We sell hair-care appliances to US households and have nothing for people with long, thick hair.
We need a corded hair straightener: two hinged arms with heated faces, squeezed by hand.

1. Volume is 200,000 a year. It is a middle-priced product: cost matters, but it must not feel cheap.
2. The flat heated face on each arm must be at least 32 mm wide and 90 mm long.
3. The thumb of the holding hand must be able to set the heat, from 150 °C or lower to at least 200 °C. The user must see that the iron is on.
4. It must be ready within 90 s. All of both faces must stay within 15 °C of each other.
5. A lock squeezed to 1.5 mm must be gripped evenly from end to end. The tips must stay in line sideways within 1.5 mm.
6. Closing may take at most 8 N, 100 mm ahead of the hinge. The iron must reopen by itself, however it is held, to at least 30 mm at the tips of the faces.
7. The body may be 330 mm long without the cord's guard, the closed grip 36 mm wide and thick, and the mass 300 g without the cord.
8. Users turn the iron over and over. The cord must not wind up.
9. It runs on 120 V, 60 Hz, from two-pole outlets without earth (NEMA 1-15), and must suit UL 859. The cord entry must hold 156 N, straight or sideways.
10. If the heat control fails, the iron must go dead before its housing softens.
11. A 100 N squeeze, 100 mm ahead of the hinge, must break nothing. The grip must stay comfortable for half an hour.
12. Hair must not catch at the ends of the heated faces. Use is on dry hair.
13. We are injection moulders. Our moulds open straight, with side slides at most, and assembly is by hand.

The designer's answer:

**What a lock, a squeeze and a pulled cord ask**

Positions are measured from the hinge pin. The plates run from 128 to 228 mm ahead of it.

- Lock: 1.5 mm of hair at the plates' middle holds the arms 1.5/178 rad apart. Over 100 mm of plate that is a wedge of 0.84 mm.
- Squeeze: with 100 N at 100 mm and a lock at the very tip, the hinge takes 100 × 128/228 = 56 N.
- Cord: 156 N acts about 56 mm behind the pin, along the iron or across it.

**Choices weighed**

| Question | Taken | Alternative | Why it loses |
|---|---|---|---|
| Plate | Aluminium | Alumina | It conducts about a tenth as well, so the 4 K drop to the plate's ends becomes about 40 K |
| Plate mounting | Floating 0.5 mm | Fixed | A 1.5 mm lock is gripped at the rear while the tip gapes 0.84 mm wider |
| Heat sensing | Upper plate only, heaters paired | One sensor per plate | Two more wires cross the hinge, and a second power switch is needed |
| Electronics | Deep tray on the control arm | Two equal half-handles | Half the gap 1 + cover 1.5 + joints 2 + board 1.2 + switch 7.5 + wire 1.7 + wall 2 = 16.9 mm a half, a 34 mm grip where the tray gives 30 |
| Opening spring | Torsion coil round the pin | Compression spring ahead of it | The wires to the lower arm and the tray's screws need that place |
| Cord | Swivel with pin and ring | Fixed cord, or two face rings | A fixed cord winds up. Face contacts sprung by 0.5 mm could lift in the swivel's 0.5 mm of end play |

**Plates that stay even**

Each plate is 38 × 100 mm and 2 mm thick over the heater, with 2.7 mm edges. The plate's edges lie 0.8 mm in front of the shell's rim, so the plate can move back 0.5 mm without touching the shell.

The heater is 70 × 18 mm and gives 120²/96 = 150 W cold, or 120²/175 = 82 W hot.

- Drop to each side, which takes 82 × 10/38 = 21.6 W: 21.6 × 10/(2 × 0.2 × 270) = 2 K.
- Drop to each end, which takes 82 × 15/100 = 12.3 W: 12.3 × 15/(2 × 0.2 × 105) = 4 K.
- Warm-up: a 28 g plate and 7 g heater hold about 31 J/K. 31 × 210 K/115 W gives 57 s before losses.

A stainless spring clip slides under the plate's inner ledges and presses the heater, the thermal fuse and, in the upper arm, the sensor. A plastic carrier hooks the outer ledges. Two silicone cushions push it out until its end tabs meet the covers. Ribs in the shell stop it after 0.5 mm. Two plates give 1.0 mm between them, enough for the 0.84 mm wedge.

**A handle with a deep side and a shallow side**

The control arm's tray reaches 4.2 mm past the plane where the plates meet. The lower arm's rim steps back to 6.2 mm to let it in, which leaves 2 mm between them when the plates touch. A 20 mm wide board fits the tray.

The thumbwheel turns a 270° potentiometer. Its knurls alone would show no setting, so a mark engraved beside it reads five notches in the rim, from 1 mm wide at the coolest end to 5 mm at the hottest. A latching button switches the mains, and a red lamp shows through a lens.

**Hinge, spring and stop**

The control cover's two ears span 18.6 mm and turn on a 4.95 mm brass barrel in reamed 5.0 mm holes. The lower shell's cheeks clamp the barrel's ends. End play is 22.7 − 2 × 1.8 − 18.6 = 0.5 mm. The arms' tips can shift 0.05/18.6 × 228 + 0.25 = 0.9 mm each way.

The spring is 1.8 mm wire with 3.4 turns on a 7.6 mm mean diameter, about 21 Nmm per degree with its legs. Preloaded by 15°, it gives 315 Nmm open and 536 Nmm shut, or 3.2 and 5.4 N at 100 mm.

The lower shell's rear edge meets the tail barrel at 10.5° and stops the opening.

**A tail that turns**

The cord ends in a rigid plug with a 2.5 mm pin and a 7 mm ring on one axis. Sprung bronze strips press on both from the side, so end play only slides the contacts along.

The plug's flange runs between ribs in a split barrel. A straight pull bears on 86 mm² of flange: 156/86 = 1.8 MPa. The soft boot grips the jacket over about 25 mm between its slots: 156/(π × 5.6 × 25) = 0.4 MPa.

Two 2.0 mm cores in a 5 mm cord would leave a 0.5 mm jacket, where UL 62 asks 0.76 mm of a light jacketed cord (SVT), or 4 + 2 × 0.76 = 5.52 mm in all. The cord is therefore 5.6 mm thick, with a 0.8 mm jacket, which the supplier must confirm.

**No earth, and a control that may fail**

Two layers of polyimide film wrap each heater. Fuses and sensor lie in sleeves, and the plates' wires have two layers of insulation. Each heater has its own 260 °C fuse in series. Mica and air stand between the carriers and the shells.

**Pieces and processes at 200,000 a year**

| Pieces | Material | Process | What it asks of the shape |
|---|---|---|---|
| Shells, covers, carriers | PPS-GF40, for the heat | Injection moulding | Even walls, draft; slides for side panels and cheeks; pivot holes cored, then reamed |
| Plates | 6063-T6, ceramic coat | Extrude, saw, tumble, coat | One section, rounded corners |
| Heater clips | 301 spring stainless | Progressive die | Burr away from the film |
| Pickups | Phosphor bronze | Progressive die | Generous bends |
| Cushions | Silicone | Compression moulding | Plain rings |
| Spring | Spring steel | Coiling | Clearance round the barrel |
| Pivot barrel, contact pin | C260 brass | Cold heading, then drilling; barrel also slotted and tapped | Small heads, one blow |
| Contact ring | C260 brass | Sawn tube | One slanted end as solder lug |
| Socket, swivel plug, core spacer | PBT-GF30 V0 | Moulding; socket and plug over inserts | Steel must shut on the inserts |
| Cord boot | TPU | Moulded over plug and cord | Parted in the plane of its bend |
| Wheel, button, caps, lens | PC-ABS V0; lens PC V0 | Injection moulding | Straight pull |
| Trim ring | ABS, chromed | Moulding, plating | Split, to spring into its groove |
| Board | FR4 | Etch, place, solder | Wide gaps at mains voltage |

Bought: heaters, fuses, thermistor, mica, potentiometer, switch, lamp, grommet, screws, washer, and cord with plug and warning tag. Thirteen equal 2.2 × 7 mm thread-forming screws hold the covers.

**Order of assembly**

1. Lay fuse, sensor and heater in the clip, slide the pack into the plate, then add carrier and cushions.
2. Thread the spacer on the live core, solder the cores to pin and ring, then mould plug and boot over them.
3. Fit mica, upper plate and tip cover in the control shell, then lens, wheel, wired board and button.
4. Lay in swivel cover, socket and cord. Thread the control cover over the lower plate's two wires and screw it down.
5. Weld those wires to the lower plate's leads and close the lower arm.
6. Lay the spring in its nest, bring the arms together, push in the barrel and tighten its screw. Add caps and trim ring.

**Check against the brief**

| Need | Verdict |
|---|---|
| 1 Volume, price | Processes suit the volume; not costed. The cost must be worked out, and whether it feels cheap judged on samples |
| 2 Face | Met: 35.6 × 100 mm flat |
| 3 Heat by thumb, lamp | Missed until the control circuit is drawn, though wheel, scale and lamp have their places. Control targets are 141 to 232 °C, and plate heat is then to be tested |
| 4 Ready in 90 s; within 15 °C | To be tested: 57 s before losses; about 10 K, of which 4 K is the estimated lag of the unsensed plate |
| 5 Even grip; tips in line | Arm tips met: 0.9 mm sideways. With 0.4 mm of side play in each plate the faces could reach 1.7 mm, a miss. So the carriers fit closely, with 0.10 mm in the shell and 0.13 mm round the plate, which gives 0.9 + 2 × 0.23 = 1.4 mm. That leaves 0.1 mm for the tolerances of hinge and carriers, yet pivot holes 0.02 mm wider would take 0.02/18.6 × 228 = 0.25 mm. Those tolerances must be worked out before release. The faces' line is then to be tested, and that the plates still float freely when hot. The 1.0 mm of float covers the 0.84 mm wedge, but the rear cushions are squeezed more, so even pressure is to be tested |
| 6 Force; reopening | Reopening met. Closing to be tested: 5.4 N from the spring, or 5.4 + 1.5 = 6.9 N when the hand also lifts the lower arm (an estimated 1.1 N, 140 mm ahead). The spring's usual 10% scatter, 0.5 N, makes that 7.4 N and leaves 0.6 N for friction. A preload of 19° would take 7.7 N, and 8.3 N with a stiff spring, a miss. The open spring lifts 315/178 = 1.8 N at the plate's middle, more than one arm weighs. Opening 2 × 228 × sin 5.25° = 42 mm |
| 7 Size, mass | Size met: 295 mm long, grip 31 mm at most. Mass about 250 g plus inner wires and the control circuit's parts, an estimate to be weighed |
| 8 Cord | Met: turns without end |
| 9 Supply, UL 859, cord pull | 120 V and plug met; UL 859 and both pulls to be tested. The tail's estimated sideways margin is 1.3 on a lasting-load stress |
| 10 Control failure | To be tested: plate peak estimated at 253 °C, carriers deflect at about 260 °C |
| 11 100 N; cool grip | 56 × 89/73 mm³ = 68 MPa at the front of the lower handle, against a short-term strength of about 160 MPa for the cold plastic. The notch at the rim's step, weld lines and heat are not in that sum and must be worked out; the squeeze and the grip's comfort are then to be tested |
| 12 Hair at the ends | Bars guard both ends, with a 0.5 mm gap to the cold plate; to be tested |
| 13 Tooling | Met: straight pulls and slides |

**Weak spots that stay open**

- The fuses hold 240 °C, and the lower one may run at about 237 °C. The supplier must confirm the holding temperature, or the top setting of 232 °C must come down.
- A 42 mm opening takes thick locks but asks for a wide hand. Small hands must try it; the stop can move in toward the 30 mm asked.
- I do not accept a board without its control circuit, and the model has none. The power switch and its cooling, the low-voltage supply and the gaps at mains voltage must be worked out and find room on the 20 mm wide board.
- Nothing is sealed against water, so an iron that slips into a full basin can kill. A 30 × 54 mm tag on the cord warns of it, as on other flat irons. The cord runs through the tag, so the plug and boot moulded on its ends keep it there. But a tag cuts no current: the buyer must still be asked about a plug with a leakage interrupter (ALCI), which the model lacks.

design.py (build123d, millimetres) builds the pieces and their assembly, and ends with product, the parts list, where each made piece names the folder of its shop programs. Its other words: bodies: what moves as one, the first standing still; joins: how the copies of a body hold; joints: a tree, each at 0 in the pose drawn; holds_by: the pair that keeps a setting, or hand, or load; stops: copies that meet at the end of a range; springs: their two ends; cables: drawn only; order: each copy with the way it comes from, and how far; show: about six seconds of the product at work; stands: false if it is held, hung or bolted down; bends: pressed aside as the other moves; yearly: how many are made in a year; spec: the ratings, loads, sizes and flows of such a product. Part 1 of 2:

FILE: design.py
"""Wide-plate flat iron, 120 V 300 W, with a swivel cord.

Arm frame: origin on the pivot, x toward the cord, z = 0 on the plate's face and +z into the arm.
The controls are on -y. The lower arm is the same frame turned over and opened.
"""
from functools import cache
from math import cos, radians, sin, tan

from build123d import *


# Arms
OPENING = 10.5
NOSE_X, REAR_X, CROWN = -243.5, 13, 15
NOSE_ROUND, REAR_ROUND, HEEL_X = 11, 5, 11
HEAD_HALF, HANDLE_HALF, SHOULDER = 21, 14, (-124, -105)
HEAD_FULL, HANDLE_FULL = 2.7, 3.3  # powers of the crowned sections
HEAD_RIM, NECK_RIM, HANDLE_RIM = 3.5, 2, 6.2
HEAD_STEP, HANDLE_STEP = (-123, -120.5), (-96, -89)
WALL, COVER, SEAM, DRAFT = 2, 1.5, 0.15, 1
RIBS, RIB_PITCH, RIB_W, RIB_H, RIB_END = 11, 3.15, 1.1, 0.4, -229
CONTROL_COLLAR, LOWER_COLLAR = (7.2, 14, 15.5), (6.2, 24, 17.5)  # height of the underside at the pivot, slope, length
COLLAR_HALF, COLLAR_T = 14.1, 2.2
PANEL_NOSE, PANEL_Y, PANEL_H, PANEL_LEAN, BEAD = -93.5, 13.7, 10, 6, (0.9, 0.4)
TIP_SCREW, NECK_SCREWS = [(-236.5, 0)], [(-113.5, -9), (-113.5, 9)]
LOWER_SCREW, TRAY_SCREWS = [(-28, 0)], [(-16.3, -7.5), (-16.3, 7.5)]
BOSS_D, PILOT_D, PILOT_L, CLEAR_D, SINK_D, SCREW_L = 5, 1.95, 6.2, 2.4, 4.4, 7  # for 2.2 mm thread-forming screws
CRUSH = 0.15  # how far the ribs of a press fit stand into its mate

# Plate units, about the middle of the plate
PLATE_X, PLATE_L, PLATE_W, PLATE_T = -178, 100, 38, 2
RAIL_IN, RAIL_OUT, LEDGE, LEDGE_Z, RAIL_TOP = 10.8, 12, 1.5, 4.9, 6
HEATER_L, HEATER_W, HEATER_T, LEAD_Y = 70, 18, 1.5, 4  # it passes between the ledges
CASE_X, CASE_Y, CASE_W, CASE_T = (12, 18.5), 4.3, 6.5, 2.7  # fuse (-y) and thermistor (+y) lie flat on the heater; over the sleeves
SLEEVED_X, SLEEVED_W, SLEEVED_T = 33, 4, 1.8  # the sleeves run on over both wires
LEAD_D, SENSOR_LEAD_D = 1.7, 1.4  # over the sleeves
STRIP, CLIP_R, SLIT = 0.4, 1.6, 0.6  # the clip's fingers are bent 0.7 further than they sit
CLIP_W, CLIP_ROOT, CLIP_HOLE, CASE_PLAY = 21.2, 8, 3, 0.2
HEATER_FINGER, CASE_FINGER, END_STOP = [0.7, -17, 5.3, 37, 1.5], [0.5, 50, 0.4, -62, 2.5, 30, 0.8], [0.5, -90, 0.6]  # straights and bends
STOP_X, STOP_W, STOP_GAP = HEATER_L / 2 + 0.5 - CLIP_R - END_STOP[0], 1.8, 4.6  # the stops stand 0.5 off the heater's ends
CLIP_SLOT = SLEEVED_W + SLIT  # narrower than a case, so that its pocket has a shoulder at each corner
CLIP_WINDOW = 2 * CASE_Y + CLIP_SLOT
CLIP_CUTS = [(-PLATE_L, -CLIP_ROOT, 0, CLIP_WINDOW), (CASE_X[1] + 3, PLATE_L, 0, CLIP_WINDOW),  # from, to, y, width
             *((CLIP_ROOT, STOP_X, y, CLIP_SLOT) for y in (-CASE_Y, CASE_Y)),
             *((CASE_X[0] - CASE_PLAY, CASE_X[1] + CASE_PLAY, y, CASE_W + 2 * CASE_PLAY) for y in (-CASE_Y, CASE_Y)),
             *((way * STOP_X, way * (STOP_X + STOP_GAP), 0, CLIP_WINDOW + 2 * (STOP_W + SLIT)) for way in (-1, 1))]
TONGUES = [(CLIP_ROOT, 0, -1, HEATER_FINGER, 10), *((CLIP_ROOT, y, 1, CASE_FINGER, CLIP_SLOT - 2 * SLIT) for y in (-CASE_Y, CASE_Y)),  # root, y, way, run, width
           *((STOP_X, edge * (CLIP_WINDOW + STOP_W) / 2, way, END_STOP, STOP_W) for way in (-1, 1) for edge in (-1, 1))]
ROOF_Z, ROOF, CARRIER_HALF, TONGUE_HALF, HOOKS = 8, 1.2, 14.8, 9, (-38, 0, 38)
CARRIER_FOOT, RAIL_PLAY, END_GAP, FLOAT = 3.6, 0.15, 0.5, 0.5  # a hot plate grows by 0.5
CUSHIONS, CUSHION_D, CUSHION_BORE, CUSHION_SQUEEZE = (-30, 30), 7, 5, 0.35
SHIELD_Z, SHIELD_T, SHIELD_PEG = 11.6, 0.4, 2.5
HEATER_BACK = PLATE_T + HEATER_T
POCKET_END = {way: PLATE_X + way * (PLATE_L / 2 + END_GAP) for way in (-1, 1)}

# Controls
CONTROL_Z, WHEEL_X, LENS_X, BUTTON_X = 4.5, -78.5, -61, -46.7
WHEEL_Y, WHEEL_D, WHEEL_T, KNURLS, WHEEL_TURN = -7, 19, 3.4, 48, 270
INDEX_W, INDEX_Z, INDEX_Y = 2, (7.1, 8.3), -13  # the mark that the wheel is read by
LENS_D, BUTTON_L, BUTTON_H, BUTTON_Y = 3.8, 11.6, 4.4, (-9.2, -15.6)
STROKE, LATCHED = 1.5, 1
SEAT_Y, SHAFT_D, SHAFT_FLAT, SWITCH_Y, STEM, STEM_GRIP = 11.6, 4, 1, -3, 2.2, 2.4
BOARD_X, BOARD_W, BOARD_T, BOARD_TOP = (-88, -19.5), 20, 1.2, 0.5
BOARD_SCREWS, LED_Y = [(-55.7, -5), (-23, -6.8)], -4.5
PADS = {"live": (-29.5, -7.8), "neutral": (-23.5, 7.7), "upper feed": (-40, 1.3), "lower feed": (-40, -2.4), "upper return": (-23, 2.2),
        "lower return": (-23, -1.4), "sensor": (-86, 4.8), "sensor return": (-86, 7.8)}
TRAY_Z, TRAY_X = -4.2, (-88, -6.4)  # 2 clear of the lower arm when the plates meet
TRAY_RIM = [(TRAY_X[0] - 0.5, NECK_RIM), (TRAY_X[0] + 3.5, 0)]

# Hinge
CHEEK_R, CHEEK_Y = 5.7, (9.6, 13.3)
CHEEK_ROOT, CHEEK_TAPER = 2, 30  # fillet from the lower shell's rim into a cheek, and the angle at which it runs out into the wall
EAR_Y, EAR_DEPTH, WEB_X, WEB_H = (5.8, 9.3), 9.5, -60, 4.8  # the webs pass 0.6 under the button
NEST_X, NEST_R, NEST_WALL = -11.5, 5.2, 1.3  # the spring's nest between the ears
CAP_D = 9.4
CAP_SEAT, SEAT_FLOOR, CAP_RIBS = 8.1, 11.4, 12
SPRING_SEAT, LOWER_COVER_END = (-7.8, 7), -10
GROMMET_X, GROMMET_D = -16.8, 5
PIVOT_D, PIVOT_HOLE, PIVOT_HEAD, PIVOT_HEAD_T, THREAD_D, THREAD_L = 4.95, 5, 6, 1.8, 2.5, 7
PIVOT_SLOT = (0.8, 0.8)  # a screwdriver holds the barrel while its screw is tightened
PIVOT_L = 2 * SEAT_FLOOR - 0.1  # the screw draws the cheeks in by 0.1 and seats on the barrel, so they grip it and stay 0.25 off each ear
TAP_DRILL, TAP_DRILL_L = 2.05, 9  # M2.5
PIVOT_PROFILE = [(0, -PIVOT_HEAD_T), (PIVOT_HEAD / 2 - 0.2, -PIVOT_HEAD_T), (PIVOT_HEAD / 2, 0.2 - PIVOT_HEAD_T), (PIVOT_HEAD / 2, 0), (PIVOT_D / 2, 0),
                 (PIVOT_D / 2, PIVOT_L - 0.5), (PIVOT_D / 2 - 0.3, PIVOT_L), (0, PIVOT_L)]
WIRE, COIL_R, COIL_PITCH, LEG, LEG_ANGLE, PRELOAD = 1.8, 3.8, 1.9, 11, 21, 15
COIL_ANGLE = 3 * 360 + 180 - LEG_ANGLE - OPENING
LEG_Y = COIL_PITCH * COIL_ANGLE / 720

# Tail
BARREL_R, BARREL_X, RING_X, GROOVE_R = 10.5, (6.5, 51), (40, 46.2), 9.7
BORE_R, JOURNAL_R, FLANGE_R, FLANGE_X = 8, 5, 7.3, (43.3, 46.7)
TAIL_SCREWS, BARREL_SCREWS, TAIL_SEAT = [(10, -6), (10, 6)], [(32.5, -6.5), (32.5, 6.5)], -2  # into the shell, and into the swivel cover
BARREL_PILOT_D = 1.85  # the swivel cover's short pilots have no draft, so they are narrower
TAIL_PILOT_L, DOWELS, DOWEL_D = 9.5, [(48.7, -7.6), (48.7, 7.6)], 1.6
SOCKET_X, SOCKET_H, PIN_GUIDE = (21.5, 24.5), 8, 2.7
PIN_D, PIN_X, PIN_HEAD, CUP_D, CUP_L = 2.5, (21.5, 40.5), 3.6, 1.3, 3.5  # the cup takes an 18 AWG core
SLEEVE_D, SLEEVE_WALL, SLEEVE_X, SLEEVE_MITRE = 7, 0.5, (36, 44.5), 45  # its slanted end is the other core's solder lug
NOSE_TIP, JACKET_X, BARB_X, CORE_D, SPACER_D = 34.5, 51.5, (54.5, 56), 2, 4.3  # of the swivel plug; the cores are 18 AWG to UL 62, over their insulation
PIN_L = PIN_X[1] - PIN_X[0]
PIN_PROFILE = [(0, 0), (PIN_D / 2 - 0.4, 0), (PIN_D / 2, 0.6), (PIN_D / 2, PIN_L - 1), (PIN_HEAD / 2, PIN_L - 1), (PIN_HEAD / 2, PIN_L),
               (CUP_D / 2, PIN_L), (CUP_D / 2, PIN_L - CUP_L), (0, PIN_L - CUP_L)]
CORES = [[(PIN_X[1] - 0.2, 0, 0), (JACKET_X + 0.5, -1.4, 0)], [(SLEEVE_X[1] - 0.5, 2.5, 0), (JACKET_X + 0.5, 1.4, 0)]]  # live, neutral
PICKUP_X, PICKUP_W, PICKUP_HOLE, PICKUP_R = 18, 5, (1.6, 1.5), 1.5
PIN_PICKUP, RING_PICKUP = ([7.5, -20, 6, 45, 1], 0.2), ([7.5, -10, 11.8, 35, 1.5], 0.4)  # straights and bends, thickness
PIN_BITE, RING_BITE = 0.5, 0.6  # how far the pickups are sprung
CONE_X, CONE_R, KNEE_X, TAIL_ANGLE, TAIL_L, TAIL_R, CORD_D = 51.5, 9.8, 58.3, 58, 34.5, (4.7, 3.8), 5.6  # the cord's jacket is 0.8 thick
SLOTS, SLOT_PITCH, FIRST_SLOT = 13, 1.7, 12

UP, DOWN = (Align.CENTER, Align.CENTER, Align.MIN), (Align.CENTER, Align.CENTER, Align.MAX)
CUT, KEEP = Mode.SUBTRACT, Mode.INTERSECT


def side(y):
    """Sketch plane at y that shows x and z; it extrudes toward -y."""
    return Plane.XZ.offset(-y)


def across(points, half=40, mode=Mode.ADD):
    """Extrudes a side view across the arm."""
    extrude(side(0) * Face(Wire.make_polygon(points)), half, both=True, mode=mode)


def block(x, y, z, mode=Mode.ADD):
    with Locations((sum(x) / 2, sum(y) / 2, sum(z) / 2)):
        Box(*(abs(b - a) for a, b in (x, y, z)), mode=mode)


def posts(spots, d, z0, z1, draft=0.0, mode=Mode.ADD):
    """Round posts or holes that are d across at z0 and widen by the draft toward z1."""
    with Locations(*(Plane((x, y, z0), z_dir=(0, 0, z1 - z0)) for x, y in spots)):
        if draft:
            Cone(d / 2, d / 2 + abs(z1 - z0) * tan(radians(draft)), abs(z1 - z0), align=UP, mode=mode)
        else:
            Cylinder(d / 2, abs(z1 - z0), align=UP, mode=mode)


def countersinks(spots, z):
    """For screws that go in toward +z, flush at z."""
    posts(spots, CLEAR_D, z, z + 4, mode=CUT)
    posts(spots, CLEAR_D, z + (SINK_D - CLEAR_D) / 2, z, 45, CUT)
    posts(spots, SINK_D, z, z - 1, mode=CUT)


def turned(points, axis=Axis.Z, arc=360, mode=Mode.ADD):
    """Revolves (r, z) about Z, or (x, r) about X."""
    plane = Plane.XZ if axis == Axis.Z else Plane.XY
    revolve(plane * Face(Wire.make_polygon(points)), axis, arc, mode=mode)


@cache
def dome(inset=0.0):
    """An arm's outer form, or the form that lies so far inside it: a loft through plan views."""
    with BuildPart() as form:
        for rise in (-0.3, 0, 0.25, 0.5, 0.7, 0.85, 0.94, 0.98, 0.997):
            height = rise * (CROWN - inset - NECK_RIM)
            full = lambda power: (1 - max(rise, 0) ** power) ** (1 / power)
            lean = height * tan(radians(DRAFT))
            head = (HEAD_HALF - inset) * full(HEAD_FULL) - lean
            handle = (HANDLE_HALF - inset) * full(HANDLE_FULL) - lean
            nose = NOSE_X + inset + (NOSE_ROUND - inset) * (1 - full(2.4)) + lean
            rear = REAR_X - inset - (REAR_ROUND - inset) * (1 - full(3)) - lean
            a, b, (s0, s1) = 0.62 * head, 0.62 * handle, SHOULDER
            with BuildSketch(Plane.XY.offset(NECK_RIM + height)):
                with BuildLine():
                    Bezier((nose, 0), (nose, 0.55 * head), (nose + 0.65 * a, head), (nose + a, head))
                    Line((nose + a, head), (s0, head))
                    Bezier((s0, head), (s0 + 10, head), (s1 - 12, handle), (s1, handle))
                    Line((s1, handle), (rear - b, handle))
                    Bezier((rear - b, handle), (rear - 0.5 * b, handle), (rear, 0.6 * handle), (rear, 0))
                    mirror(about=Plane.XZ)
                make_face()
        loft()
    return form.part


def rim(lower):
    """Side view of a shell's rim and of its covers' faces, from the nose to the hinge."""
    line = [(-280, HEAD_RIM), (HEAD_STEP[0], HEAD_RIM), (HEAD_STEP[1], NECK_RIM)]
    return line + ([(HANDLE_STEP[0], NECK_RIM), (HANDLE_STEP[1], HANDLE_RIM), (CHEEK_R, HANDLE_RIM)] if lower else [(CHEEK_R, NECK_RIM)])


def heel(lower):
    """Side view of a shell's rear edge, which sweeps up under the collar."""
    z, slope, _ = LOWER_COLLAR if lower else CONTROL_COLLAR
    return [(x, z + x * tan(radians(slope))) for x in (HEEL_X, 50)]


def leg_plane():
    """Lies in the lower shell on the spring's leg, which runs along its -x."""
    return Plane(Rot(0, LEG_ANGLE, 0) * Pos(0, -LEG_Y, COIL_R))


@cache
def boss_room():
    """Ribs and bosses end halfway into a shell's wall, and may reach below its rim."""
    with BuildPart() as part:
        add(dome(WALL / 2))
        block((-30, 20), (-10.3, 10.3), (TRAY_Z, TAIL_PILOT_L + 1.2))
    return part.part


def shell(lower, bosses):
    """What both shells have: dome, nose ribs, collar, plate guides, shield seats and bosses (spots, z)."""
    with BuildPart() as ribs:
        with BuildSketch():
            for k in range(-(RIBS // 2), RIBS // 2 + 1):
                with Locations((RIB_END - 0.2 * k * k - 12, k * RIB_PITCH)):
                    SlotOverall(24, RIB_W + 0.25)
        extrude(amount=CROWN + 1, taper=0.7)
        add(dome(-RIB_H), mode=KEEP)
    z, slope, length = LOWER_COLLAR if lower else CONTROL_COLLAR
    with BuildPart() as collar:
        with BuildSketch(Plane(Pos(0, 0, z) * Rot(0, -slope, 0))):
            with BuildLine():
                Bezier((-5, 0), (-5, 9), (1, COLLAR_HALF), (7, COLLAR_HALF))
                Bezier((7, COLLAR_HALF), (12.5, COLLAR_HALF), (length, 8.5), (length, 0))
                mirror(about=Plane.XZ)
            make_face()
        extrude(amount=COLLAR_T)
        fillet(collar.faces().filter_by(GeomType.PLANE).sort_by(Axis.Z)[-1].edges(), 1.2)
    with BuildPart() as inside:
        for way in (-1, 1):
            x = POCKET_END[way]
            across([(x, ROOF_Z), (x + way * 1.2, ROOF_Z), (x + way * 1.3, CROWN), (x - way * 0.1, CROWN)], HEAD_HALF)
        block((NOSE_X, 0), (-TONGUE_HALF - 0.1, TONGUE_HALF + 0.1), (0, ROOF_Z + ROOF + FLOAT), CUT)
        seats = [(PLATE_X + x, 0) for x in CUSHIONS]
        posts(seats, CUSHION_D, SHIELD_Z + SHIELD_T, CROWN)
        posts(seats, CUSHION_D - 2.4, SHIELD_Z, CROWN, mode=CUT)
        posts(seats, SHIELD_PEG, SHIELD_Z - 0.4, CROWN)
        for spots, foot in bosses:
            posts(spots, BOSS_D, foot, CROWN, 0.6)
        add(boss_room(), mode=KEEP)
    with BuildPart() as part:
        add(dome())
        add(ribs.part)
        add(collar.part)
        across([*rim(lower), *heel(lower), (50, -9), (-280, -9)], mode=CUT)
        if not lower:
            add(panels(False))
            add(panels(True), mode=CUT)
        add(dome(WALL), mode=CUT)
        add(inside.part)
        for spots, foot in bosses:
            posts(spots, PILOT_D, foot, max(CROWN - 2.8, foot + PILOT_L), -0.55, CUT)
    return part.part


def panels(field):
    """The side panels up to the top of their beads, or the sunk fields inside the beads."""
    face = Plane(Pos(0, -PANEL_Y, CONTROL_Z) * Rot(90 - PANEL_LEAN, 0, 0) * Pos(0, -CONTROL_Z))
    with BuildPart() as part:
        with BuildSketch(face if field else face.offset(BEAD[1])):
            with Locations((PANEL_NOSE + 60, CONTROL_Z)):
                SlotOverall(120, PANEL_H)
            Circle(CHEEK_R, mode=CUT)
            Polygon((4, -2), (40, -2), (40, 12), (7, 12), (7, 4.2), (CHEEK_R - 0.2, NECK_RIM - 0.2), align=None, mode=CUT)
            if field:
                offset(amount=-BEAD[0], kind=Kind.INTERSECTION)
                Rectangle(9, 30, align=(Align.MIN, Align.CENTER), mode=CUT)
        extrude(amount=1 if field else -3, dir=(0, -1, 0))
        mirror(about=Plane.XZ)
    return part.part


def windows():
    """The openings for wheel, lens and button."""
    with BuildPart() as part:
        with BuildSketch(side(-SEAT_Y + 1)):
            with Locations((WHEEL_X, CONTROL_Z)):
                RectangleRounded(WHEEL_D - 1, WHEEL_T + 0.8, 0.5)
            with Locations((LENS_X, CONTROL_Z)):
                Circle(LENS_D / 2)
            with Locations((BUTTON_X, CONTROL_Z)):
                Ellipse(BUTTON_L / 2 + 0.35, BUTTON_H / 2 + 0.35)
        extrude(amount=6)
    return part.part


def saddle(lower):
    """Where the barrel passes under a collar; the lower shell's meets it when the arms are open."""
    with BuildPart(Plane(Rot(0, -OPENING * lower, 0) * Plane.YZ.offset(BARREL_X[0]).location)) as part:
        Cylinder(BARREL_R + (0 if lower else 0.1), 50, align=UP)
    return part.part


COMMON_BOSSES = [(TIP_SCREW, HEAD_RIM + COVER), (NECK_SCREWS, NECK_RIM + COVER)]
WHEEL_POST = ([(WHEEL_X, WHEEL_Y)], CONTROL_Z + WHEEL_T / 2 + 0.35)  # keeps the wheel on its shaft


@cache
def make_control_shell():
    with BuildPart() as tail_bosses:  # they hold the barrel up against the collar
        posts(TAIL_SCREWS, BOSS_D, 0, CROWN, 0.6)
        add(boss_room(), mode=KEEP)
    with BuildPart() as part:
        add(shell(False, [*COMMON_BOSSES, (TRAY_SCREWS, TRAY_Z + COVER), (BOARD_SCREWS, BOARD_TOP), WHEEL_POST]))
        add(windows(), mode=CUT)
        with BuildSketch(side(INDEX_Y)):
            Polygon((WHEEL_X, INDEX_Z[0]), (WHEEL_X + INDEX_W / 2, INDEX_Z[1]), (WHEEL_X - INDEX_W / 2, INDEX_Z[1]), align=None)
        extrude(amount=1, mode=CUT)
        with Locations(Plane.XZ):  # notches for the cheeks
            Cylinder(CHEEK_R + 0.3, 40, mode=CUT)
        add(saddle(False), mode=CUT)
        add(tail_bosses.part)
        posts(TAIL_SCREWS, PILOT_D, 0, TAIL_PILOT_L, -0.55, CUT)
    return part.part


def pivot_bores():
    """Pivot hole and cap seats in the lower shell's cheeks."""
    with BuildPart() as part:
        with Locations(side(-CHEEK_Y[0] + 0.5)):
            Cylinder(PIVOT_HOLE / 2, 4, align=UP)
        with Locations(side(-SEAT_FLOOR)):
            Cylinder(CAP_SEAT / 2, 5, align=UP)
        mirror(about=Plane.XZ)
    return part.part

def cheek(foot):
    """A round-topped hinge cheek whose flanks and inner face widen toward its foot at z = foot. Its front blends into rim and wall."""
    lean = radians(2)
    wide = lambda z: CHEEK_R / cos(lean) + z * tan(lean)
    with BuildPart() as part:
        with BuildSketch(side(CHEEK_Y[1])) as view:
            Circle(CHEEK_R)
            x, z, root = CHEEK_R * cos(lean), -CHEEK_R * sin(lean), (-wide(HANDLE_RIM), HANDLE_RIM)
            Polygon(root, (LOWER_COVER_END, HANDLE_RIM), (LOWER_COVER_END, foot), (wide(foot), foot), (x, z), (-x, z), align=None)
            fillet(view.vertices().sort_by_distance(root)[0], CHEEK_ROOT)
        extrude(amount=CHEEK_Y[1] - CHEEK_Y[0] + 1)
        for turn in (0, CHEEK_TAPER):
            split(bisect_by=Plane((0.5 - CHEEK_R, CHEEK_Y[0], 0), z_dir=(tan(radians(turn)), 1, tan(radians(0.6)))))
    return part.part

@cache
def make_lower_shell():
    with BuildPart() as cheeks:
        add(cheek(CROWN))
        add(dome(WALL / 2), mode=KEEP)
        add(cheek(HANDLE_RIM + 1))
        mirror(about=Plane.XZ)
    with BuildPart() as seats:  # for the spring's leg, and under its coil until the barrel is in
        with BuildSketch(Plane((SPRING_SEAT[0], -LEG_Y, SPRING_SEAT[1]))):
            Rectangle(2, WIRE + 2.4)
        extrude(amount=CROWN - WALL / 2 - SPRING_SEAT[1], taper=-DRAFT)
        with Locations(leg_plane() * Pos(-LEG, 0, WIRE / 2)):
            Box(14, WIRE + 0.3, 6, align=DOWN, mode=CUT)
        with BuildSketch(Plane((0, 1.5, NEST_R))):
            Rectangle(1.2, 6)
        extrude(amount=CROWN - WALL / 2 - NEST_R, taper=-0.6)
    with BuildPart() as part:
        add(shell(True, [*COMMON_BOSSES, (LOWER_SCREW, HANDLE_RIM + COVER)]))
        add([cheeks.part, seats.part])
        add(pivot_bores(), mode=CUT)
        add(saddle(True), mode=CUT)
    return part.part


def end_bar(way):
    """The rounded bar and the wall that guard the plate's front (-1) or rear (1) end."""
    x = POCKET_END[way]
    with BuildPart() as part:
        with BuildSketch(Plane((x + way * 1.5, 0, HEAD_RIM))):
            RectangleRounded(3, PLATE_W - 1.6, 1.4)
        extrude(amount=-2.7, taper=DRAFT)
        fillet(part.edges().group_by(Axis.Z)[0], 1.1)
    return part.part


def cover_plate(lower, x0, x1, way):
    """A cover between x0 and x1 that lies flush in the rim, with its end wall and bar."""
    x = POCKET_END[way]
    with BuildPart() as part:
        across([*rim(lower), *((u, z + COVER) for u, z in rim(lower)[::-1])])
        block((x0, x1), (-30, 30), (0, CROWN), KEEP)
        across([(x, HEAD_RIM), (x + way * 1.5, HEAD_RIM), (x + way * 1.3, ROOF_Z), (x + way * 0.06, ROOF_Z)])
        add(dome(WALL + SEAM), mode=KEEP)
        add(end_bar(way))
        if way > 0:  # wire notch
            block((x - 1, x + 2), (-7, 7), (HEAD_RIM + COVER, CROWN), CUT)
    return part.part


@cache
def make_tip_cover():
    with BuildPart() as part:
        add(cover_plate(False, NOSE_X, POCKET_END[-1], -1))
        countersinks(TIP_SCREW, HEAD_RIM)
    return part.part


@cache
def make_lower_cover():
    with BuildPart() as part:
        add(cover_plate(True, POCKET_END[1], LOWER_COVER_END, 1))
        with BuildSketch(Plane((LOWER_COVER_END, 0, 0))):  # notch for the wires
            RectangleRounded(25, 8, 2)
        extrude(amount=CROWN, mode=CUT)
        countersinks(NECK_SCREWS, NECK_RIM)
        countersinks(LOWER_SCREW, HANDLE_RIM)
    return part.part


def barrel_room():
    """The inside of the tail barrel: screw bosses, and ribs for the socket and for the swivel plug's flange."""
    def rib(x0, x1, r):
        lean = (BORE_R - r) * tan(radians(4))
        return [(x0 + lean, BORE_R), (x0 + 2 * lean, r), (x1 - lean, r), (x1, BORE_R)]

    run = JOURNAL_R + 0.1
    with BuildPart() as part:
        turned([(BARREL_X[0] - 1, 0), (BARREL_X[0] - 1, BORE_R), *rib(SOCKET_X[0] - 1.8, SOCKET_X[0] - 0.1, 6.8), *rib(SOCKET_X[1], SOCKET_X[1] + 1.7, 6.8),
                (FLANGE_X[0] - 2, BORE_R), (FLANGE_X[0] - 1.85, run), (FLANGE_X[0] - 0.3, run), (FLANGE_X[0] - 0.15, BORE_R),
                (FLANGE_X[1] + 0.1, BORE_R), (FLANGE_X[1] + 0.25, run), (BARREL_X[1] + 1, run), (BARREL_X[1] + 1, 0)], Axis.X)
        with BuildSketch():
            with Locations(*BARREL_SCREWS):
                Circle(3.5)
            with Locations(*((sum(SOCKET_X) / 2, way * (SOCKET_H / 2 + 3.2)) for way in (-1, 1))):  # keys on the socket's flats
                Rectangle(0.9, 6)
        extrude(amount=BARREL_R, both=True, taper=-0.6, mode=CUT)
    return part.part


def barrel():
    """The whole tail barrel, solid, with the groove for the trim ring."""
    with BuildPart() as part:
        turned([(BARREL_X[0] - 0.3, 0), (BARREL_X[0] + 0.3, BARREL_R), (RING_X[0] - 0.1, BARREL_R), (RING_X[0] - 0.05, GROOVE_R), (RING_X[1] + 0.05, GROOVE_R),
                (RING_X[1] + 0.1, BARREL_R), (BARREL_X[1] - 0.3, BARREL_R), (BARREL_X[1] + 0.3, 0)], Axis.X)
        fillet(part.edges().filter_by(GeomType.CIRCLE).sort_by(Axis.X)[-1], 1.6)
    return part.part


def tail_slots(width, way):
    """Slots that run forward from the tail screws, above (1) or below (-1) the barrel's seam."""
    with BuildPart() as part:
        with BuildSketch(Plane.XY.offset(-way)):
            with Locations(*((x - 3, y) for x, y in TAIL_SCREWS)):
                SlotOverall(width + 6, width)
        extrude(amount=way * (BARREL_R + 2), taper=-0.6)
    return part.part


@cache
def make_swivel_cover():
    with BuildPart() as part:
        add(barrel())
        add([barrel_room(), tail_slots(BOSS_D + 0.4, 1)], mode=CUT)
        split(bisect_by=Plane.XY)
        posts(BARREL_SCREWS, BARREL_PILOT_D, 0, SCREW_L + TAIL_SEAT + 0.7, mode=CUT)
        posts(DOWELS, DOWEL_D + 0.15, 0, 2, mode=CUT)
    return part.part


def tray(inset):
    """The board's tray, outside or so far inside, up to the neck's face."""
    half, ramp, rear = HANDLE_HALF - WALL - SEAM - inset, TRAY_X[0] + 0.4 * inset, TRAY_X[1] - 1.35 * inset
    with BuildPart() as part:
        with BuildSketch(Plane.YZ.offset(-110)) as section:
            top = NECK_RIM + COVER + inset
            Polygon((-half - 0.06, top), (-half + 0.08, TRAY_Z + inset), (half - 0.08, TRAY_Z + inset), (half + 0.06, top), align=None)
            fillet(section.vertices().group_by(Axis.Y)[0], 2 - inset)
        extrude(amount=110)
        across([(ramp - 5.5, NECK_RIM + inset), (ramp, TRAY_Z + inset), (rear - 0.15, TRAY_Z + inset), (rear, top),
                (ramp - 5.5, top)], mode=KEEP)
    return part.part


def cover_room():
    """The hollows of the control cover that open toward the shell: the tray and the barrel."""
    with BuildPart() as part:
        add(barrel_room())
        add(tail_slots(BOSS_D + 2, -1), mode=CUT)
        split(bisect_by=Plane((NEST_R + WALL, 0, 0), z_dir=(1, 0, tan(radians(DRAFT)))))
        add(tray(COVER))
    return part.part


def nest(grow=0.0):
    """The spring's nest. It opens only toward the lower arm, cradles the coil and seats the upper leg."""
    r, front, half, seat, lean = NEST_R + grow, NEST_X - grow, EAR_Y[0] + grow, COIL_R + WIRE / 2 + grow, radians(DRAFT)
    with BuildPart() as part:
        with BuildSketch(Plane.XZ):
            Circle(r)
            Polygon((front - 0.3, -12), (r / cos(lean) + 12 * tan(lean), -12), (r * cos(lean), r * sin(lean)), (0, r), (front + 3.5, r), (front + 2.5, seat), (front, seat), align=None)
        extrude(amount=half + 1, both=True)
        with BuildSketch(Plane.YZ):
            Polygon((-half - 0.15, -12), (half + 0.15, -12), (half - 0.08, 8), (0.08 - half, 8), align=None)
        extrude(amount=20, both=True, mode=KEEP)
    return part.part


def hood():
    """The hinge ears and the roof between them, which part the spring from the board and the wires."""
    r, front, half, step = NEST_R + NEST_WALL, NEST_X - NEST_WALL - 0.2, EAR_Y[0] + NEST_WALL, TRAY_X[1] - 1.5
    with BuildPart() as part:
        with BuildSketch():
            right = [(r + 1, EAR_Y[1]), (step, EAR_Y[1]), (step, half), (front, half)]
            Polygon(*right, *((x, -y) for x, y in right[::-1]), align=None)
        extrude(amount=r + 1, taper=0.6)
        with BuildSketch(Plane.XZ):
            Circle(r)
            Rectangle(20, r, align=(Align.MAX, Align.MIN))
        extrude(amount=HANDLE_HALF, both=True, mode=KEEP)
        with BuildSketch(Plane((front, 0, 0))):
            Rectangle(step - front, 2 * half, align=(Align.MIN, Align.CENTER))
        extrude(amount=TRAY_Z + COVER / 2, taper=-0.6)
    return part.part


def webs():
    """They run from the ears forward onto the tray's walls."""
    inner, outer, step = HANDLE_HALF - WALL - SEAM - COVER + 0.05, HANDLE_HALF - WALL - 0.3, TRAY_X[1] - 0.1
    with BuildPart() as part:
        with BuildSketch():
            Polygon((WEB_X, inner), (step - 1.9, inner), (step - 1.9, EAR_Y[0]), (step, EAR_Y[0]), (step, outer), (WEB_X, outer), align=None)
        extrude(amount=WEB_H, taper=0.6)
        across([(WEB_X, 0), (0, 0), (0, WEB_H + 1), (NEST_X, WEB_H + 1)], mode=KEEP)
        mirror(about=Plane.XZ)
    return part.part


@cache
def make_control_cover(pivot_hole=PIVOT_HOLE):
    with BuildPart() as neck:
        add(cover_plate(False, POCKET_END[1], TRAY_RIM[0][0], 1))
    with BuildPart() as part:
        with BuildSketch(Plane(((TRAY_X[1] + BARREL_X[0] - 1) / 2, 0, 0))):  # the ears' undersides, which carry the barrel
            Rectangle(BARREL_X[0] - TRAY_X[1] + 2.2, 2 * EAR_Y[1])
        extrude(amount=-EAR_DEPTH, taper=0.6)
        fillet(part.edges().filter_by(Axis.X).group_by(Axis.Z)[0], 3)
        add([tray(0), barrel()])
        across([(TRAY_X[0] - 8, NECK_RIM), *TRAY_RIM, (60, 0), (60, CROWN), (TRAY_X[0] - 8, CROWN)], mode=CUT)
        add(neck.part)
        add(cover_room(), mode=CUT)
        add(hood())
        add(webs())
        add(nest(), mode=CUT)
        with Locations(Plane.XZ):
            Cylinder(pivot_hole / 2, 30, mode=CUT)
        posts([(GROMMET_X, 0)], GROMMET_D, TRAY_Z + COVER + 0.1, TRAY_Z, 0.6, CUT)
        posts(DOWELS, DOWEL_D, 0, 1.5, -DRAFT)
        countersinks(NECK_SCREWS, NECK_RIM)
        countersinks(TRAY_SCREWS, TRAY_Z)
        countersinks(TAIL_SCREWS + BARREL_SCREWS, TAIL_SEAT)
        posts(TAIL_SCREWS + BARREL_SCREWS, SINK_D, TAIL_SEAT, -BARREL_R, DRAFT, CUT)
    return part.part


def plate_section():
    with BuildSketch() as section:
        half, lip, bed = PLATE_W / 2, HEAD_RIM - FLOAT - 0.3, HEATER_W / 2 + 0.3
        right = [(half, 0), (half, lip), (RAIL_OUT, lip), (RAIL_OUT, LEDGE_Z), (RAIL_OUT + LEDGE, LEDGE_Z),
                 (RAIL_OUT + LEDGE, RAIL_TOP), (RAIL_IN - LEDGE, RAIL_TOP), (RAIL_IN - LEDGE, LEDGE_Z), (RAIL_IN, LEDGE_Z),
                 (RAIL_IN, PLATE_T + 1), (bed, PLATE_T + 1), (bed, PLATE_T)]
        Polygon(*right, *((-y, z) for y, z in right[::-1]), align=None)
        corners = section.vertices().group_by(Axis.Y)
        fillet([v for row in corners[1:] for v in row], 0.4)
        fillet(section.vertices().group_by(Axis.Y)[0], 1.2)
    return section.sketch


@cache
def make_plate():
    with BuildPart() as part:
        extrude(Plane.YZ.offset(-PLATE_L / 2) * plate_section(), PLATE_L)
    return part.part


def leaf(run, thickness=STRIP, radius=CLIP_R):
    """Edge view of a bent strip that starts at the origin along +x: straight, bend, straight..."""
    with BuildSketch() as view:
        with BuildLine():
            edge = Line((0, 0), (run[0], 0))
            for angle, length in zip(run[1::2], run[2::2]):
                edge = JernArc(edge @ 1, edge % 1, radius + thickness / 2, angle)
                edge = Line(edge @ 1, edge @ 1 + (edge % 1) * length)
        trace(line_width=thickness)
    return view.sketch


@cache
def make_heater_clip():
    """Holds the heater between four end stops, and fuse and thermistor in pockets, each under a finger. It is as long as the plate, so the covers stop it."""
    with BuildPart() as part:
        with BuildSketch(Plane.XY.offset(LEDGE_Z - STRIP)):
            Rectangle(PLATE_L, CLIP_W)
            for x0, x1, y, width in CLIP_CUTS:
                with Locations(((x0 + x1) / 2, y)):
                    RectangleRounded(abs(x1 - x0), width, 0.25, mode=CUT)
            Circle(CLIP_HOLE / 2, mode=CUT)
        extrude(amount=STRIP)
        for root, y, way, run, width in TONGUES:
            extrude(Pos(way * root, y, LEDGE_Z - STRIP / 2) * Rot(0, 0, 90 - 90 * way) * side(0).location * leaf(run), width / 2, both=True)
    return part.part


def hook_windows():
    """The openings in the carrier's roof that form the tops of its hooks."""
    with BuildPart() as part:
        with BuildSketch(Plane.XY.offset(LEDGE_Z - RAIL_PLAY)):
            with Locations(*((x, way * (RAIL_OUT + 1)) for x in HOOKS for way in (-1, 1))):
                Rectangle(8, 1.6)
        extrude(amount=6, taper=-0.6)
    return part.part


@cache
def make_carrier():
    foot, top, inner = CARRIER_FOOT, ROOF_Z + ROOF, CARRIER_HALF - ROOF
    with BuildPart() as part:
        with BuildSketch(Plane.XY.offset(foot)):
            Rectangle(PLATE_L, 2 * CARRIER_HALF + 0.4)
        extrude(amount=top - foot, taper=0.6)
        fillet(part.edges().filter_by(Axis.X).group_by(Axis.Z)[-1], 1)
        with BuildSketch(Plane.YZ):
            right = [(inner + 0.05, foot), (inner, ROOF_Z), (RAIL_OUT - 0.3, ROOF_Z), (RAIL_OUT - 0.3, RAIL_TOP + RAIL_PLAY), (RAIL_IN - 0.1, RAIL_TOP + RAIL_PLAY), (RAIL_IN - 0.1, ROOF_Z)]
            Polygon(*right, *((-y, z) for y, z in right[::-1]), align=None)
        extrude(amount=PLATE_L, both=True, mode=CUT)
        for x in HOOKS:
            for way in (-1, 1):
                block((x - 3.9, x + 3.9), (way * (RAIL_OUT + 0.3), way * (inner + 0.2)), (foot, LEDGE_Z - RAIL_PLAY))
        add(hook_windows(), mode=CUT)
        with BuildSketch(Plane.XY.offset(ROOF_Z)):
            RectangleRounded(PLATE_L + 5, 2 * TONGUE_HALF, 1)
        extrude(amount=ROOF)
        posts([(x, 0) for x in CUSHIONS], CUSHION_BORE + 0.1, top, top + 1.2)  # the cushions are stretched over these
    return part.part


@cache
def make_cushion():
    with BuildPart() as part:  # higher than its room, so that it presses
        with BuildSketch():
            Circle(CUSHION_D / 2)
            Circle(CUSHION_BORE / 2, mode=CUT)
        extrude(amount=SHIELD_Z - ROOF_Z - ROOF + CUSHION_SQUEEZE)
    return part.part


def d_shaft(grow=0.0):
    with BuildSketch() as section:
        Circle(SHAFT_D / 2 + grow)
        split(bisect_by=Plane.YZ.offset(SHAFT_FLAT + grow), keep=Keep.BOTTOM)
    return section.sketch


@cache
def make_thumbwheel():
    r, h = WHEEL_D / 2, WHEEL_T / 2
    with BuildPart() as part:
        turned([(0, -h), (r, -h), (r - 0.03, 0), (r - 0.9, h), (r - 2.4, h), (r - 2.6, 0), (3.7, 0), (3.5, h), (0, h)])
        with PolarLocations(r - 0.45, KNURLS):
            with Locations(Rot(0, -27, 0) * Rot(0, 0, -45)):
                Box(0.7, 0.7, 5, align=(Align.MIN, Align.MIN, Align.CENTER), mode=CUT)
        extrude(d_shaft(0.05), h, both=True, mode=CUT)  # for a 4 mm shaft with a 3 mm flat
        for k in range(5):  # the scale: the wider the notch at the mark, the hotter
            with Locations(Rot(0, 0, (0.5 - k / 4) * WHEEL_TURN - 90) * Pos(r, 0, -h)):
                Box(2, k + 1, 1.4, mode=CUT)
    return part.part


def crush_ribs(radius, count, z0, z1):
    """Ribs of 0.4 radius round z, with a lead-in at z0."""
    with BuildPart() as rib:
        turned([(0, z0), (0.15, z0), (0.39, z0 + 0.4), (0.4, z1), (0, z1)])
    with PolarLocations(radius, count):
        add(rib.part)


@cache
def make_button():
    """Along z, from its back; it is pressed on the switch's square stem."""
    shank = BUTTON_Y[0] - BUTTON_Y[1] - BUTTON_H / 2
    with BuildPart() as part:
        for z, shrink in ((0, 0), (shank, 0.04), (shank + 1, 0.25), (shank + 1.7, 0.8), (shank + BUTTON_H / 2, 1.8)):
            with BuildSketch(Plane.XY.offset(z)):
                Ellipse(BUTTON_L / 2 - 0.8 * shrink, BUTTON_H / 2 - shrink)
            if z == shank:
                loft()
                add(part.faces().sort_by(Axis.Z)[-1])
        loft()
        Box(STEM - 0.04, STEM - 0.04, STEM_GRIP, align=UP, mode=CUT)
        crush_ribs(STEM / 2 - CRUSH + 0.4, 4, 0.2, STEM_GRIP)
        posts([(-3, 0), (3, 0)], 1.4, shank, 0, DRAFT, CUT)
    return part.part


@cache
def make_lens():
    """Along z, from the front of its flange. The flange keeps it from coming out, and the LED from going in."""
    with BuildPart() as part:
        Cylinder(LENS_D / 2 + 0.03, 3.6, align=UP)
        fillet(part.edges().sort_by(Axis.Z)[-1], 1.1)
        Cylinder(LENS_D / 2 + 0.5, 1, align=DOWN)
    return part.part


@cache
def make_hinge_cap():
    """Along z, from the cheek's face."""
    skirt, bore = CAP_SEAT / 2 + 0.04, PIVOT_HEAD / 2 + 0.25
    with BuildPart() as part:
        turned([(bore, -1.8), (skirt - 0.15, -1.8), (skirt, -1.5), (skirt, 0), (CAP_D / 2, 0), (CAP_D / 2, 1.2), (3.3, 1.3), (3.2, 1.7), (0, 1.8), (0, 0.8), (2.2, 0.7), (bore, 0)])
        fillet(part.edges().filter_by(GeomType.CIRCLE).group_by(SortBy.RADIUS)[-1].sort_by(Axis.Z)[-1], 0.7)
        crush_ribs(CAP_SEAT / 2 + CRUSH - 0.4, CAP_RIBS, -1.6, 0)
    return part.part


def pivot_blank():
    with BuildPart() as part:
        turned(PIVOT_PROFILE)
    return part.part


@cache
def make_pivot_barrel():
    floor = PIVOT_L - TAP_DRILL_L
    with BuildPart() as part:
        add(pivot_blank())
        turned([(0, PIVOT_L), (TAP_DRILL / 2, PIVOT_L), (TAP_DRILL / 2, floor + 0.6), (0, floor)], mode=CUT)
        posts([(0, 0)], THREAD_D, PIVOT_L, PIVOT_L - THREAD_L, mode=CUT)
        with Locations((0, 0, -PIVOT_HEAD_T)):
            Box(PIVOT_HEAD + 1, *PIVOT_SLOT, align=UP, mode=CUT)
    return part.part


@cache
def make_spring():
    """About z, as fitted in the open iron; the free spring's legs stand PRELOAD degrees further apart. The upper leg leaves the coil on +x."""
    with BuildPart() as part:
        with BuildLine() as path:
            coil = Helix(COIL_PITCH, 2 * LEG_Y, COIL_R, center=(0, 0, -LEG_Y))
            for end, way in ((0, -1), (1, 1)):
                along = Vector((coil % end).X, (coil % end).Y).normalized() * way
                ease = Bezier(coil @ end, coil @ end + (coil % end) * way * 0.5, coil @ end + along, coil @ end + along * 1.5)
                Line(ease @ 1, coil @ end + along * LEG)
        with BuildSketch(Plane((COIL_R, -LEG, -LEG_Y), z_dir=(0, 1, 0))):
            Circle(WIRE / 2)
        sweep(path=path.wire())
    return part.part


@cache
def make_trim_ring():
    with BuildPart() as part:
        half, outer, inner = (RING_X[1] - RING_X[0]) / 2, BARREL_R + 0.2, GROOVE_R
        turned([(inner + 0.04, 0), (outer - 0.05, 0), (outer, half), (outer - 0.05, 2 * half), (inner + 0.04, 2 * half), (inner, half)])
        block((-0.6, 0.6), (0, -15), (-1, 10), CUT)  # split
    return part.part


def pickup(run, thickness):
    with BuildPart() as part:
        extrude(side(0) * leaf(run, thickness, PICKUP_R), PICKUP_W / 2, both=True)
        posts([(PICKUP_HOLE[0], 0)], PICKUP_HOLE[1], -1, 1, mode=CUT)
    return part.part


@cache
def make_pin_pickup():
    return pickup(*PIN_PICKUP)

@cache
def make_ring_pickup():
    return pickup(*RING_PICKUP)


def pickup_place(piece, d, bite, way):
    """On the side way of a contact d across, sprung against it."""
    return Pos(PICKUP_X, way * (d / 2 - bite - piece.bounding_box().min.Z), 0) * Rot(-90 * way, 0, 0)


PIN_PICKUP_AT, RING_PICKUP_AT = pickup_place(make_pin_pickup(), PIN_D, PIN_BITE, -1), pickup_place(make_ring_pickup(), SLEEVE_D, RING_BITE, 1)


def pickups():
    return [PIN_PICKUP_AT * make_pin_pickup(), RING_PICKUP_AT * make_ring_pickup()]

@cache
def make_socket():
    """Carries the pickups and guides the pin, so that a pull on the cord cannot lift it off them."""
    with BuildPart() as part:
        with BuildSketch(Plane((sum(SOCKET_X) / 2, 0, 0))):
            Rectangle(SOCKET_X[1] - SOCKET_X[0], 2 * BORE_R)
        extrude(amount=SOCKET_H / 2, both=True, taper=DRAFT)
        with Locations(Plane.YZ):
            Cylinder(BORE_R - 0.15, 60, mode=KEEP)
            Cylinder(PIN_GUIDE / 2, 60, mode=CUT)
        add(pickups(), mode=CUT)
    return part.part


@cache
def make_contact_pin():
    """Along z, from its tip."""
    with BuildPart() as part:
        turned(PIN_PROFILE)
    return part.part


@cache
def make_contact_ring():
    with BuildPart() as part:
        with BuildSketch():
            Circle(SLEEVE_D / 2)
            Circle(SLEEVE_D / 2 - SLEEVE_WALL, mode=CUT)
        extrude(amount=SLEEVE_X[1] - SLEEVE_X[0] + SLEEVE_D)
        split(bisect_by=Plane((0, 0, SLEEVE_X[1] - SLEEVE_X[0]), z_dir=(tan(radians(SLEEVE_MITRE)), 0, -1)))
    return part.part


PIN_AT, SLEEVE_AT = Plane.YZ.offset(PIN_X[0]).location, Plane.YZ.offset(SLEEVE_X[0]).location
SPACER_AT = Plane(CORES[0][0], x_dir=(0, 0, 1), z_dir=Vector(CORES[0][1]) - Vector(CORES[0][0])).location
TAIL = Plane((KNEE_X, 0, 0), x_dir=(0, 0, 1), z_dir=(cos(radians(TAIL_ANGLE)), -sin(radians(TAIL_ANGLE)), 0))


def cord_end():
    """The cord as it lies in plug and boot, with a core soldered in the pin's cup and a core on the ring's lug."""
    with BuildPart() as part:
        with BuildLine() as path:
            FilletPolyline((JACKET_X, 0), TAIL.origin, TAIL.origin + TAIL.z_dir * (TAIL_L + 5), radius=6)
        with BuildSketch(Plane.YZ.offset(JACKET_X)):
            Circle(CORD_D / 2)
        sweep(path=path.line)
        with Locations(Plane.YZ.offset(PIN_X[1] - CUP_L)):
            Cylinder(CUP_D / 2, CUP_L, align=UP)
        for start, end in CORES:
            run = Vector(end) - Vector(start)
            with Locations(Plane(start, z_dir=run)):
                Cylinder(CORE_D / 2, run.length, align=UP)
    return part.part


def spacer_form():
    with BuildPart() as part:
        with Locations(SPACER_AT):
            posts([(0, 0)], SPACER_D, -1, JACKET_X - PIN_X[1] + 2, -0.6)
        block((PIN_X[1], JACKET_X), (-SLEEVE_D, SLEEVE_D), (-SLEEVE_D, SLEEVE_D), KEEP)
    return part.part


@cache
def make_core_spacer():
    """Along z. It encloses the live core from the pin's head to the jacket, and beds the neutral in a groove, while the plug is moulded."""
    with BuildPart() as part:
        with Locations(SPACER_AT.inverse()):
            add(spacer_form())
            add(cord_end(), mode=CUT)
        posts([(0, 0)], CORE_D + 0.1, JACKET_X - PIN_X[1] + 1, 0, 0.5, CUT)
    return part.part


def plug_inserts():
    return [PIN_AT * make_contact_pin(), SLEEVE_AT * make_contact_ring(), spacer_form(), cord_end()]


def plug_form():
    core, neck = SLEEVE_D / 2 - SLEEVE_WALL, CORD_D / 2 + 1.5
    with BuildPart() as part:
        turned([(NOSE_TIP, 0), (NOSE_TIP, PIN_D / 2 + 0.6), (NOSE_TIP + 1, core), (PIN_X[1], core), (PIN_X[1], SLEEVE_D / 2), (PIN_X[1] + 0.1, JOURNAL_R),
                (FLANGE_X[0], JOURNAL_R), (FLANGE_X[0] + 0.1, FLANGE_R), (FLANGE_X[1] - 0.1, FLANGE_R), (FLANGE_X[1], JOURNAL_R), (CONE_X + 1, JOURNAL_R), (CONE_X + 1.3, neck),
                (BARB_X[0] - 0.1, neck), (BARB_X[0], neck + 1), (BARB_X[1] - 0.3, neck + 1), (BARB_X[1], 0)], Axis.X)
    return part.part


@cache
def make_swivel_plug():
    """The rigid rotor: it carries both contacts, grips the cord's jacket and runs in the barrel."""
    with BuildPart() as part:
        add(plug_form())
        add(plug_inserts(), mode=CUT)
    return part.part


def boot_form():
    with BuildPart(TAIL) as tail:
        Cone(*TAIL_R, TAIL_L, align=UP)
        fillet(tail.edges().filter_by(GeomType.CIRCLE).sort_by(SortBy.RADIUS)[0], 0.7)
        with BuildSketch(Plane(TAIL.origin, x_dir=TAIL.x_dir, z_dir=-TAIL.y_dir)):
            with Locations(*((way * 3.5, FIRST_SLOT + k * SLOT_PITCH) for k in range(SLOTS) for way in (-1, 1))):
                SlotOverall(5.4, 1)
        extrude(amount=6, both=True, mode=CUT)
    with BuildPart() as part:
        turned([(CONE_X, 0), (CONE_X + 0.3, CONE_R), (CONE_X + 18, CONE_R - 5.5), (CONE_X + 18, 0)], Axis.X)
        split(bisect_by=Plane((KNEE_X + 5.8, 0, 0), z_dir=(-1, -0.45, 0)))
        fillet(part.faces().filter_by(GeomType.PLANE).edges(), 3.5)
        add(tail.part)
    return part.part


@cache
def make_cord_boot():
    """About its knee."""
    with BuildPart() as part:
        with Locations((-KNEE_X, 0, 0)):
            add(boot_form())
            add([plug_form(), cord_end()], mode=CUT)
    return part.part


@cache
def make_board():
    with BuildPart() as part:
        with BuildSketch():
            with Locations((sum(BOARD_X) / 2, 0)):
                Rectangle(BOARD_X[1] - BOARD_X[0], BOARD_W)
            with Locations(*BOARD_SCREWS):
                Circle(CLEAR_D / 2, mode=CUT)
        extrude(amount=BOARD_T)
    return part.part


# Bought parts
def cross_recess(z, size):
    for turn in (0, 90):
        with BuildSketch(Plane(Pos(0, 0, z) * Rot(0, 0, turn) * Rot(90, 0, 0))) as wing:
            Polygon((-size / 2, 0), (size / 2, 0), (0.3, -size / 2), (-0.3, -size / 2), align=None)
        extrude(wing.sketch, 0.28, both=True, mode=CUT)


def make_cover_screw():
    with BuildPart() as part:
        turned([(0, 0), (1.9, 0), (1.9, -0.3), (1.1, -1.1), (1.1, 0.5 - SCREW_L), (0.7, -SCREW_L), (0, -SCREW_L)])
        cross_recess(0, 2.2)
    return part.part


def pan_screw(d, length, head, high, point):
    with BuildPart() as part:
        turned([(0, high), (0.3 * head, high), (head / 2, high / 2), (head / 2, 0), (d / 2, 0), (d / 2, point[1] - length), (point[0] / 2, -length), (0, -length)])
        cross_recess(high, d)
    return part.part


def make_washer():
    with BuildPart() as part:
        turned([(1.35, 0), (3, 0), (3, 0.5), (1.35, 0.5)])
    return part.part


def make_grommet():
    """Grips the lower arm's two wires where they cross the hinge."""
    with BuildPart() as part:
        bore, lip = 1.6, 3.25
        turned([(bore, -0.8), (lip, -0.8), (lip, 0), (GROMMET_D / 2, 0), (GROMMET_D / 2, COVER), (lip, COVER), (lip, COVER + 0.8), (bore, COVER + 0.8)])
    return part.part


def make_heater():
    with BuildPart() as part:
        Box(HEATER_L, HEATER_W, HEATER_T, align=UP)
        with Locations(*(Plane((HEATER_L / 2 - 0.3, y, 1), z_dir=(1, 0, 1)) for y in (-LEAD_Y, LEAD_Y))):
            Cylinder(LEAD_D / 2, 4, align=UP)
    return part.part


def sleeved():
    """Thermal fuse or thermistor: a flat case in two shrunk sleeves, which are closed in front and overlap both wires behind."""
    with BuildPart() as part:
        block(CASE_X, (-CASE_W / 2, CASE_W / 2), (0, CASE_T))
        fillet(part.edges(), 0.25)
        with BuildSketch(Plane.YZ.offset(SLEEVED_X).shift_origin((SLEEVED_X, 0, SLEEVED_T / 2))):
            SlotOverall(SLEEVED_W, SLEEVED_T)
        extrude(amount=CASE_X[1] - SLEEVED_X - 1)
    return part.part


def make_heat_shield():
    with BuildPart() as part:
        Box(PLATE_L, 19, SHIELD_T, align=UP)
        posts([(x, 0) for x in CUSHIONS], SHIELD_PEG + 0.3, 0, SHIELD_T, mode=CUT)
    return part.part


def make_potentiometer():
    with BuildPart() as part:
        Box(9, 7, 2.1, align=UP)
        posts([(0, 0)], SHAFT_D + 0.1, 0.4, 3, mode=CUT)
    return part.part


def make_potentiometer_shaft():
    shoulder = CONTROL_Z - WHEEL_T / 2 - BOARD_TOP
    with BuildPart() as part:
        turned([(0, 0.45), (SHAFT_D / 2, 0.45), (SHAFT_D / 2, 2.1), (3, 2.1), (3, shoulder), (0, shoulder)])
        extrude(Pos(0, 0, shoulder) * d_shaft(), WHEEL_T - 0.2)
    return part.part


def make_switch():
    with BuildPart() as part:
        Box(9, 9, 7.5, align=UP)
        with Locations(Plane((0, STROKE - 1.5, CONTROL_Z - BOARD_TOP), z_dir=(0, -1, 0))):
            Box(STEM + 0.1, STEM + 0.1, 5, align=UP, mode=CUT)
    return part.part


def make_switch_plunger():
    with BuildPart() as part:
        with Locations(Plane((0, -1.5, CONTROL_Z - BOARD_TOP), z_dir=(0, -1, 0))):
            Box(STEM, STEM, SWITCH_Y - 1.5 - BUTTON_Y[0] + STEM_GRIP, align=UP)
    return part.part


def make_led():
    with BuildPart() as part:
        with Locations(Plane((0, 0.4, CONTROL_Z - BOARD_TOP), z_dir=(0, -1, 0))):
            Cylinder(1.5, 6, align=UP)
        fillet(part.edges().sort_by(Axis.Y)[0], 1.4)
        with Locations((0, -0.7, 0)):
            Box(4.4, 4, 6, align=UP)
    return part.part
